Our laboratories burn and heat-treat small samples in horizontal tube furnaces, and weigh what is left.
We need a reusable combustion boat: an open vessel that carries the charge in and out.

1. Quantity: 2,000 a year, in batches.
2. Charge: powder or chips, up to 10 g. Capacity to the brim at least 8 mL.
3. Furnace tubes: bores of 34, 44 and 54 mm. The boat must pass all three and ride over a 1 mm step at the mouth as a rod pushes it in.
4. Tilted 20 degrees about its length, it must roll back upright by itself.
5. Overall length at most 70 mm, to stay in the even part of the hot zone.
6. Empty mass at most 12 g, since small residues are found by difference.
7. Heat: 1,000 °C for hours. It goes from room temperature into the hot furnace within a minute, and comes out hot onto a refractory support.
8. Atmosphere: air, oxygen, nitrogen or argon, from 1 bar down to 0.01 mbar. No trapped gas, and no change of mass from the atmosphere.
9. Cleaning: brush, then dilute nitric acid. No tight inside corners that hold ash.
10. Withdrawal: by our hooks, of 3 to 5 mm rod, which drop in from above. The hook's tip needs 8 mm of free depth beneath whatever it catches.
11. If the boat sticks, it must bear a 5 N pull from the hook, or the hook leaning down on it with 5 N.
12. Handling: a 50 N squeeze across the sides by gloved fingers.

The maker is a laboratory-ware firm with glass, ceramic and metal workshops: lathes, torches, saws, grinders, presses, kilns and ovens. It buys tube, rod, plate, sheet and powder from the usual suppliers.

# The design

**What the furnace and the balance ask**

The charge weighs only 0.1 N, so its weight does not size the boat. Besides the 8 mL capacity and the 70 mm length, four other things do: the jump from room temperature to 1,000 °C, the 34 mm bore, the 12 g limit, and rough handling by fingers and hook.

**A material that survives the jump**

Nickel sheet would form easily, but it oxidises in hot oxygen and gains mass, which spoils the weighing. Dense alumina keeps its mass, but it expands by about 8 millionths per degree. With its stiffness, a fully restrained surface gains nearly 4 MPa per degree, so a sudden difference of 80 °C already uses up about 300 MPa of strength.

Clear quartz glass expands by 0.55 millionths per degree. The same sum gives 72,000 MPa × 0.55 millionths / 0.83 = 0.048 MPa per degree. Even the whole 980 °C step, taken at once by a restrained surface, gives 47 MPa. The glass's design strength is about 50 MPa, and cooling in air is much gentler than that case. Quartz also works at 1,100 °C for long periods and bears nitric acid. I choose it throughout, and hold mechanical stress to 30 MPa.

**Half a tube, not a box**

A box of 2 mm quartz plate, 51 mm long, 22 mm wide and 12 mm high, holds about 8.5 mL and fits the bore. But it has some 170 mm of welded inside corner, where ash lodges and weld stress stays. Half a tube with flat discs welded into its ends still has about 80 mm.

Instead, I close a tube at both ends in the flame and slit the capsule lengthwise. The inside then has no welded seam. Its tightest hollow, at the ring end, has a 4 mm radius.

The round underside also rights itself. The middle of a half shell's wall lies 2r/π below its axis, or 8.9 mm at a mean radius of 14 mm. The ends and the pull ring bring this to about 8 mm. A charge also lies below the axis, so the boat rolls back.

**Which tube**

A 25 mm tube with 2 mm walls and the same style of ends needs about 71 mm, with its ring, to hold 8 mL. That is too long. A 30 × 2 mm tube gives 9.6 mL in a body 51 mm long. Lying in the 34 mm bore, its rim clears the wall by about 1.7 mm.

The wall is set from both sides. A 50 N squeeze at the rim bends the bottom with a lever of 13.5 mm. Spread over 50 mm of length, that is 675 N·mm / (50 × 2² / 6) = 20 MPa. A 1.5 mm wall would see about 37 MPa, over my limit. A 3 mm wall would add about 2 g in the straight part alone and take the 10.6 g boat past 12 g.

**Two different ends**

The nose is a quarter sphere of 15 mm radius. A 1 mm step meets it where the surface slopes at only 21 degrees, so it climbs. The other end carries the pull. Here the tube is necked down to a blunt cone, and glass gathers to 3 mm. The outer shoulder has an 11 mm radius and the inner one 8 mm, which keeps this end open to a brush. A low collar swells round the tip, where the ring is welded.

**Something for the hook to catch**

A loop of bent rod would work, but each one has to be bent and closed in the flame. A slice of stock 12 × 2 mm quartz tube is already a closed ring after two cuts. Standing on edge, it would need a hook that enters from the side. It therefore lies flat, and the hook drops in from above.

The 8 mm hole leaves 3 mm of play round the thickest hook. The ring is 4 mm thick and flush with the rim. That leaves 10.5 mm beneath it on the centre line, and about 10 mm at the sides of the hole in the 34 mm bore. Set at half the boat's height, it would not leave the 8 mm.

For a 5 N pull, the bending moment in a ring of 5 mm mean radius is about 0.318 × 5 × 5 = 8 N·mm. Over a section modulus of 4 × 2² / 6 = 2.7 mm³, that is 3 MPa, and a little more on the inside of the curve. A hook leaning down bends the ring across its thickness, which is why it is thicker than its wall. I estimate about 11 MPa at 5 N, still to be tested.

The ring overhangs the trough's line of contact by about 20 mm. With nothing under it, a hook leaning with even 0.1 N would tip a loose empty boat. A full one weighs only twice as much, so it could tip too and spill a glowing charge at the furnace mouth. The slice is therefore cut 14 mm long, and its lower 10 mm is sawn away except for a strip 6 mm wide under the far edge. The strip stops 0.5 mm short of the level of the trough's underside, so the boat still rolls upright. Under a leaning hook the boat dips by about 1.3 degrees and stands on the strip. The ring reaches 0.25 mm further out, and the dip carries its top another 0.3 mm. So 5 N at its very edge turns the boat with about 2.8 N·mm, against about 3.4 N·mm from the empty boat's own weight. That is little to spare, and is to be tried with a loose boat. It also holds only at rest: drawn under that load, even a friction of 0.1 at the strip's foot adds 0.5 N × 12 mm = 6 N·mm and tips the boat. The strip must stand further out before release.

The strip is ground to 1.5 mm, just clear of the hole, so that the hook keeps its depth and bears on the ring. A slanting tip could still press on the strip 8 mm down: 5 × 8 N·mm / 1.9 mm³ = 21 MPa. The sharp corners at its root raise that, perhaps past 30 MPa; a fillet there isn't in the model yet and must be added. A 45 degree bevel, 1.2 mm high, lets the strip climb the 1 mm step.

The ring sinks 1.2 mm into the softened tip. This leaves 1.8 mm of glass between its seat and the inside of the trough. The weld flows into a 0.5 mm fillet round the ring's root and underneath, so there is no sharp notch.

**Glassblowing for 2,000 a year**

At this volume, hand and lathe work from stock tube needs no mould. A 1 mm diamond wheel slits each capsule on its axis, so both halves are alike and 14.5 mm high. A thousand capsules serve the year, before breakage. A small vent, needed while the capsule is hot, sits on the axis and goes with the cut.

The rim edges are bevelled and fire-polished to about 0.5 mm radius, which removes the wheel's chips. The ring is sawn square, the strip under it is sawn and ground, and their edges are fire-polished to 0.2 mm, which the model shows only on the ring. Formed sizes may vary by about 0.5 mm, which these loose fits allow. The gap under the strip does not, so each slice is cut 0.5 mm shorter than its own trough is high. The only bought items are the two sizes of tube.

**Rim down, then weld**

1. Form and anneal the capsule, slit it, then bevel, wash and fire-polish the rims.
2. Slice the ring to suit its trough's height, saw and grind the strip under it, and fire-polish both.
3. Lay the trough rim down on a flat graphite plate, soften its tip and slide the ring in along the axis, with the strip upright on the far side. The plate sets both flush.
4. Lift the boat and fuse the joint all round with an oxyhydrogen torch, without filler.
5. Anneal the whole boat at about 1,150 °C and cool it slowly.
6. Check the weld for stress under polarised light, then rinse, dry and bag.

**Check against the brief**

- Quantity: met by batch work, with 1,000 capsules a year and some more to cover breakage.
- Capacity and charge: met, 9.6 mL; 10 g is a trivial load.
- Bores and step: met, with about 1.7 mm clear at the rim in the smallest bore.
- Rolling back from 20 degrees: met, as 0.1 N × 8 mm × sin 20° = 0.3 N·mm turns the empty boat back.
- Length: met, 61.8 mm over the ring.
- Empty mass: met, 10.6 g.
- 1,000 °C for hours: met by the glass. Fast entry and hot removal: to be tested on welded boats, because stress left in the weld adds to the heat stress.
- Atmosphere: met. There is no closed hollow, provided the weld is fused right through, and quartz does not oxidise.
- Cleaning: met, with no hollow inside tighter than 4 mm radius.
- Hook: met in its sizes, with an 8 mm hole, about 10 mm of depth at the worst place, and a strip that keeps a leaning hook from tipping a boat at rest endways, with little to spare for 5 N at the ring's outer edge. Drawn under that load it tips, until the strip is moved out. Both cases, and rolling under a hook that leans off the middle: to be tested.
- 5 N pull: met in the ring at 3 to 3.5 MPa; the weld and the strip, once its root has a fillet, are to be proof-tested. 5 N lean: to be tested.
- 50 N squeeze: to be tested. The 20 MPa assumes that the full length shares the load. With less than 34 mm sharing it, the same sum passes 30 MPa, so the stress under two fingertips must be worked out before release, and the wall thickened within the 12 g if need be.

Some weak spots stay open. The ring and its strip stand out and can be snapped by a knock or by hand; the laboratories have yet to say whether they can take that. A hook that leans off the middle can still roll a loose boat and spill its charge. A 3 mm hook has 2.5 mm of play to each side and leans 14.5 mm above the floor, so only friction of at least 2.5 / 14.5 = 0.17 holds the boat. This is to be tried hot before release, and the hole narrowed if the boat rolls; until then the user must carry the hook's weight. Fingerprints and salts turn hot quartz white and weak, so the boat needs clean gloves or tongs. Hydrofluoric acid, hot phosphoric acid, hot alkalis and fluxes attack it. Ash can hold alkalis, so the laboratories must also say what they burn.

design.py (build123d, millimetres) builds the pieces and their assembly, and ends with product, the parts list, where each made piece names the folder of its shop programs. Its other words: bodies: what moves as one, the first standing still; joins: how the copies of a body hold; order: each copy with the way it comes from, and how far; carries: the load of its use; yearly: how many are made in a year; spec: the ratings, loads, sizes and flows of such a product.

FILE: design.py
from math import cos, radians, tan

from build123d import *


# Trough: half of a tube that is closed at both ends
TUBE_D = 30  # slides in the 34 bore of a 40 furnace tube, or any larger one
WALL = 2
BODY_L = 51
KERF = 1  # the slit that parts the tube into two troughs
END_SLOPE = 28  # the cone at the ring end, in degrees from square
END_WALL = 3  # glass gathers where the tube is necked down
SHOULDER_R = 11
COLLAR_D = 8  # crest of the swelling round the weld, tooled on the lathe
COLLAR_R = 2
BLEND_R = 4
RIM_R = 0.5  # edges bevelled, then fire-polished

# Pull ring: a slice of stock 12 x 2 tube, for a hook of 3 to 5 rod
RING_D = 12
RING_WALL = 2
RING_T = 4  # bears a hook that leans on it
RING_SINK = 1.2  # pushed this far into the trough's softened tip
RING_EDGE_R = 0.2  # fire-polished edges
WELD_R = 0.5  # the tip's glass flows into a fillet round the ring's root
WELD_BITE = 0.05  # the fillet's toe melts so far into the ring

# Rest: a strip of the same slice, left standing under the ring's far edge
REST_W = 6
REST_WALL = 1.5  # ground on both faces, so that the hook bears on the ring
REST_GAP = 0.5  # above the trough's underside, so that the boat still rolls upright
REST_BEVEL = 1.2  # climbs a 1 mm step

TUBE_R = TUBE_D / 2
HEIGHT = TUBE_R - KERF / 2
SLOPE = tan(radians(END_SLOPE))
APEX_X = BODY_L + COLLAR_D / 2 * SLOPE
RING_X = BODY_L - RING_SINK + RING_D / 2
RING_Z = HEIGHT - RING_T  # flush with the rim, so both lie on one plate to be fused
REST_H = RING_Z - REST_GAP


def capsule_section(wall, end_wall):
    """Round nose, straight side, shoulder, cone and blunt tip, so far under the outside; y is the radius."""
    r = TUBE_R - wall
    tip = BODY_L - end_wall
    apex = APEX_X - end_wall / cos(radians(END_SLOPE))
    with BuildSketch() as section:
        with BuildLine():
            RadiusArc((wall, 0), (TUBE_R, r), r)
            Polyline((TUBE_R, r), (apex - r * SLOPE, r), (tip, (apex - tip) / SLOPE), (tip, 0), (wall, 0))
        make_face()
        fillet(section.vertices().group_by(Axis.Y)[-1].sort_by(Axis.X)[-1], SHOULDER_R - end_wall)
    return section.sketch


def outer_section():
    with BuildSketch() as section:
        add(capsule_section(0, 0))
        with Locations((BODY_L - COLLAR_R, COLLAR_D / 2)):
            Circle(COLLAR_R)
        collar_foot = section.vertices().sort_by_distance((BODY_L, COLLAR_D))[0]
        fillet(collar_foot, BLEND_R)
    return section.sketch


def inner_section():
    with BuildSketch() as section:
        add(capsule_section(WALL, END_WALL))
        fillet(section.vertices().group_by(Axis.X)[-1].sort_by(Axis.Y)[-1], BLEND_R)
    return section.sketch


def ring_disc(thickness, under=0):
    """The ring's outside in its place on the trough, so far under size."""
    with BuildPart() as disc:
        with BuildSketch(Plane((RING_X, 0, RING_Z + under))):
            Circle(RING_D / 2 - under)
        extrude(amount=thickness - 2 * under)
        fillet(disc.edges().filter_by(GeomType.CIRCLE), RING_EDGE_R)
    return disc.part


def make_trough():
    with BuildPart() as trough:
        with BuildSketch(Plane.XY.offset(TUBE_R)):
            add(outer_section())
            add(inner_section(), mode=Mode.SUBTRACT)
        revolve(axis=Axis((0, 0, TUBE_R), (1, 0, 0)))  # round underside with no foot
        add(ring_disc(2 * (TUBE_R - RING_Z), WELD_BITE))
        fillet(trough.edges(Select.NEW), WELD_R)  # the weld runs on under the ring
        split(bisect_by=Plane.XY.offset(HEIGHT), keep=Keep.BOTTOM)
        fillet(trough.faces().sort_by(Axis.Z)[-1].edges(), RIM_R)
        add(ring_disc(RING_T), mode=Mode.SUBTRACT)  # the seat that the ring presses for itself
    return trough.part


def ring_rest():
    """The strip under the ring's far edge, on which the boat stands when a hook leans on the ring."""
    outer = (RING_D - RING_WALL + REST_WALL) / 2
    with BuildPart() as rest:
        with BuildSketch(Plane.XY.offset(-REST_H)):
            Circle(outer)
            Circle(outer - REST_WALL, mode=Mode.SUBTRACT)
            with Locations((RING_D / 2, 0)):
                Rectangle(RING_D, REST_W, mode=Mode.INTERSECT)
        extrude(amount=REST_H + RING_T / 2)  # runs up into the ring
        bevel = Plane((outer - REST_WALL + REST_BEVEL, 0, -REST_H), z_dir=(1, 0, 1))
        split(bisect_by=bevel, keep=Keep.TOP)
    return rest.part


def make_pull_ring():
    with BuildPart() as ring:
        with BuildSketch():
            Circle(RING_D / 2)
            Circle(RING_D / 2 - RING_WALL, mode=Mode.SUBTRACT)
        extrude(amount=RING_T)
        fillet(ring.edges().filter_by(GeomType.CIRCLE), RING_EDGE_R)
        add(ring_rest())
    return ring.part


if __name__ == "__main__":
    assembly = Compound(children=[
        Location((0, 0, 0)) * make_trough(),  # Trough-1
        Location((RING_X, 0, RING_Z)) * make_pull_ring(),  # Pull ring-1
    ])

product = {
    "name": "Semicircular quartz combustion boat",
    "yearly": 2000,
    "pieces": {
        "Trough": {"folder": "trough", "material": "quartz glass", "finish": "clear"},
        "Pull ring": {"folder": "pull_ring", "material": "quartz glass", "finish": "clear"},
    },
    "bodies": {"boat": ["Trough-1", "Pull ring-1"]},
    # Tacked rim down on a graphite plate, then lifted and fused all round by oxyhydrogen torch, with no filler;
    "joins": [["Pull ring-1", "Trough-1", "weld"]],
    "order": [{"put": ["Trough-1"]}, {"put": ["Pull ring-1"], "from": [1, 0, 0], "travel": RING_D}],
    "carries": [{"on": ["Trough-1"], "newtons": 0.1}],  # a charge of 10 g
    "spec": {
        "size": [RING_X + RING_D / 2, TUBE_D, HEIGHT],
        "grams": 10.6,
        "range_c": [20, 1100],
        "mbar": 0.01,  # all round it: the wall carries no pressure
        "wetted": ["Trough-1", "Pull ring-1"],
        "meets": ["O2", "N2", "Ar", "HNO3"],  # furnace gases, and the acid that cleans it
        "mates": [  # loose fits to stock tube and rod, with no standard
            ["Trough-1", "furnace bore 34", [0, 0, TUBE_R], [-1, 0, 0]],
            ["Pull ring-1", "pull hook 5", [RING_X, 0, RING_Z + RING_T], [0, 0, 1]],
        ],
        "loads": [{"on": "Pull ring-1", "newtons": 5, "way": [1, 0, 0],  # the hook's pull
                   "at": [RING_X + RING_D / 2 - RING_WALL, 0, RING_Z + RING_T / 2]}],
    },
}
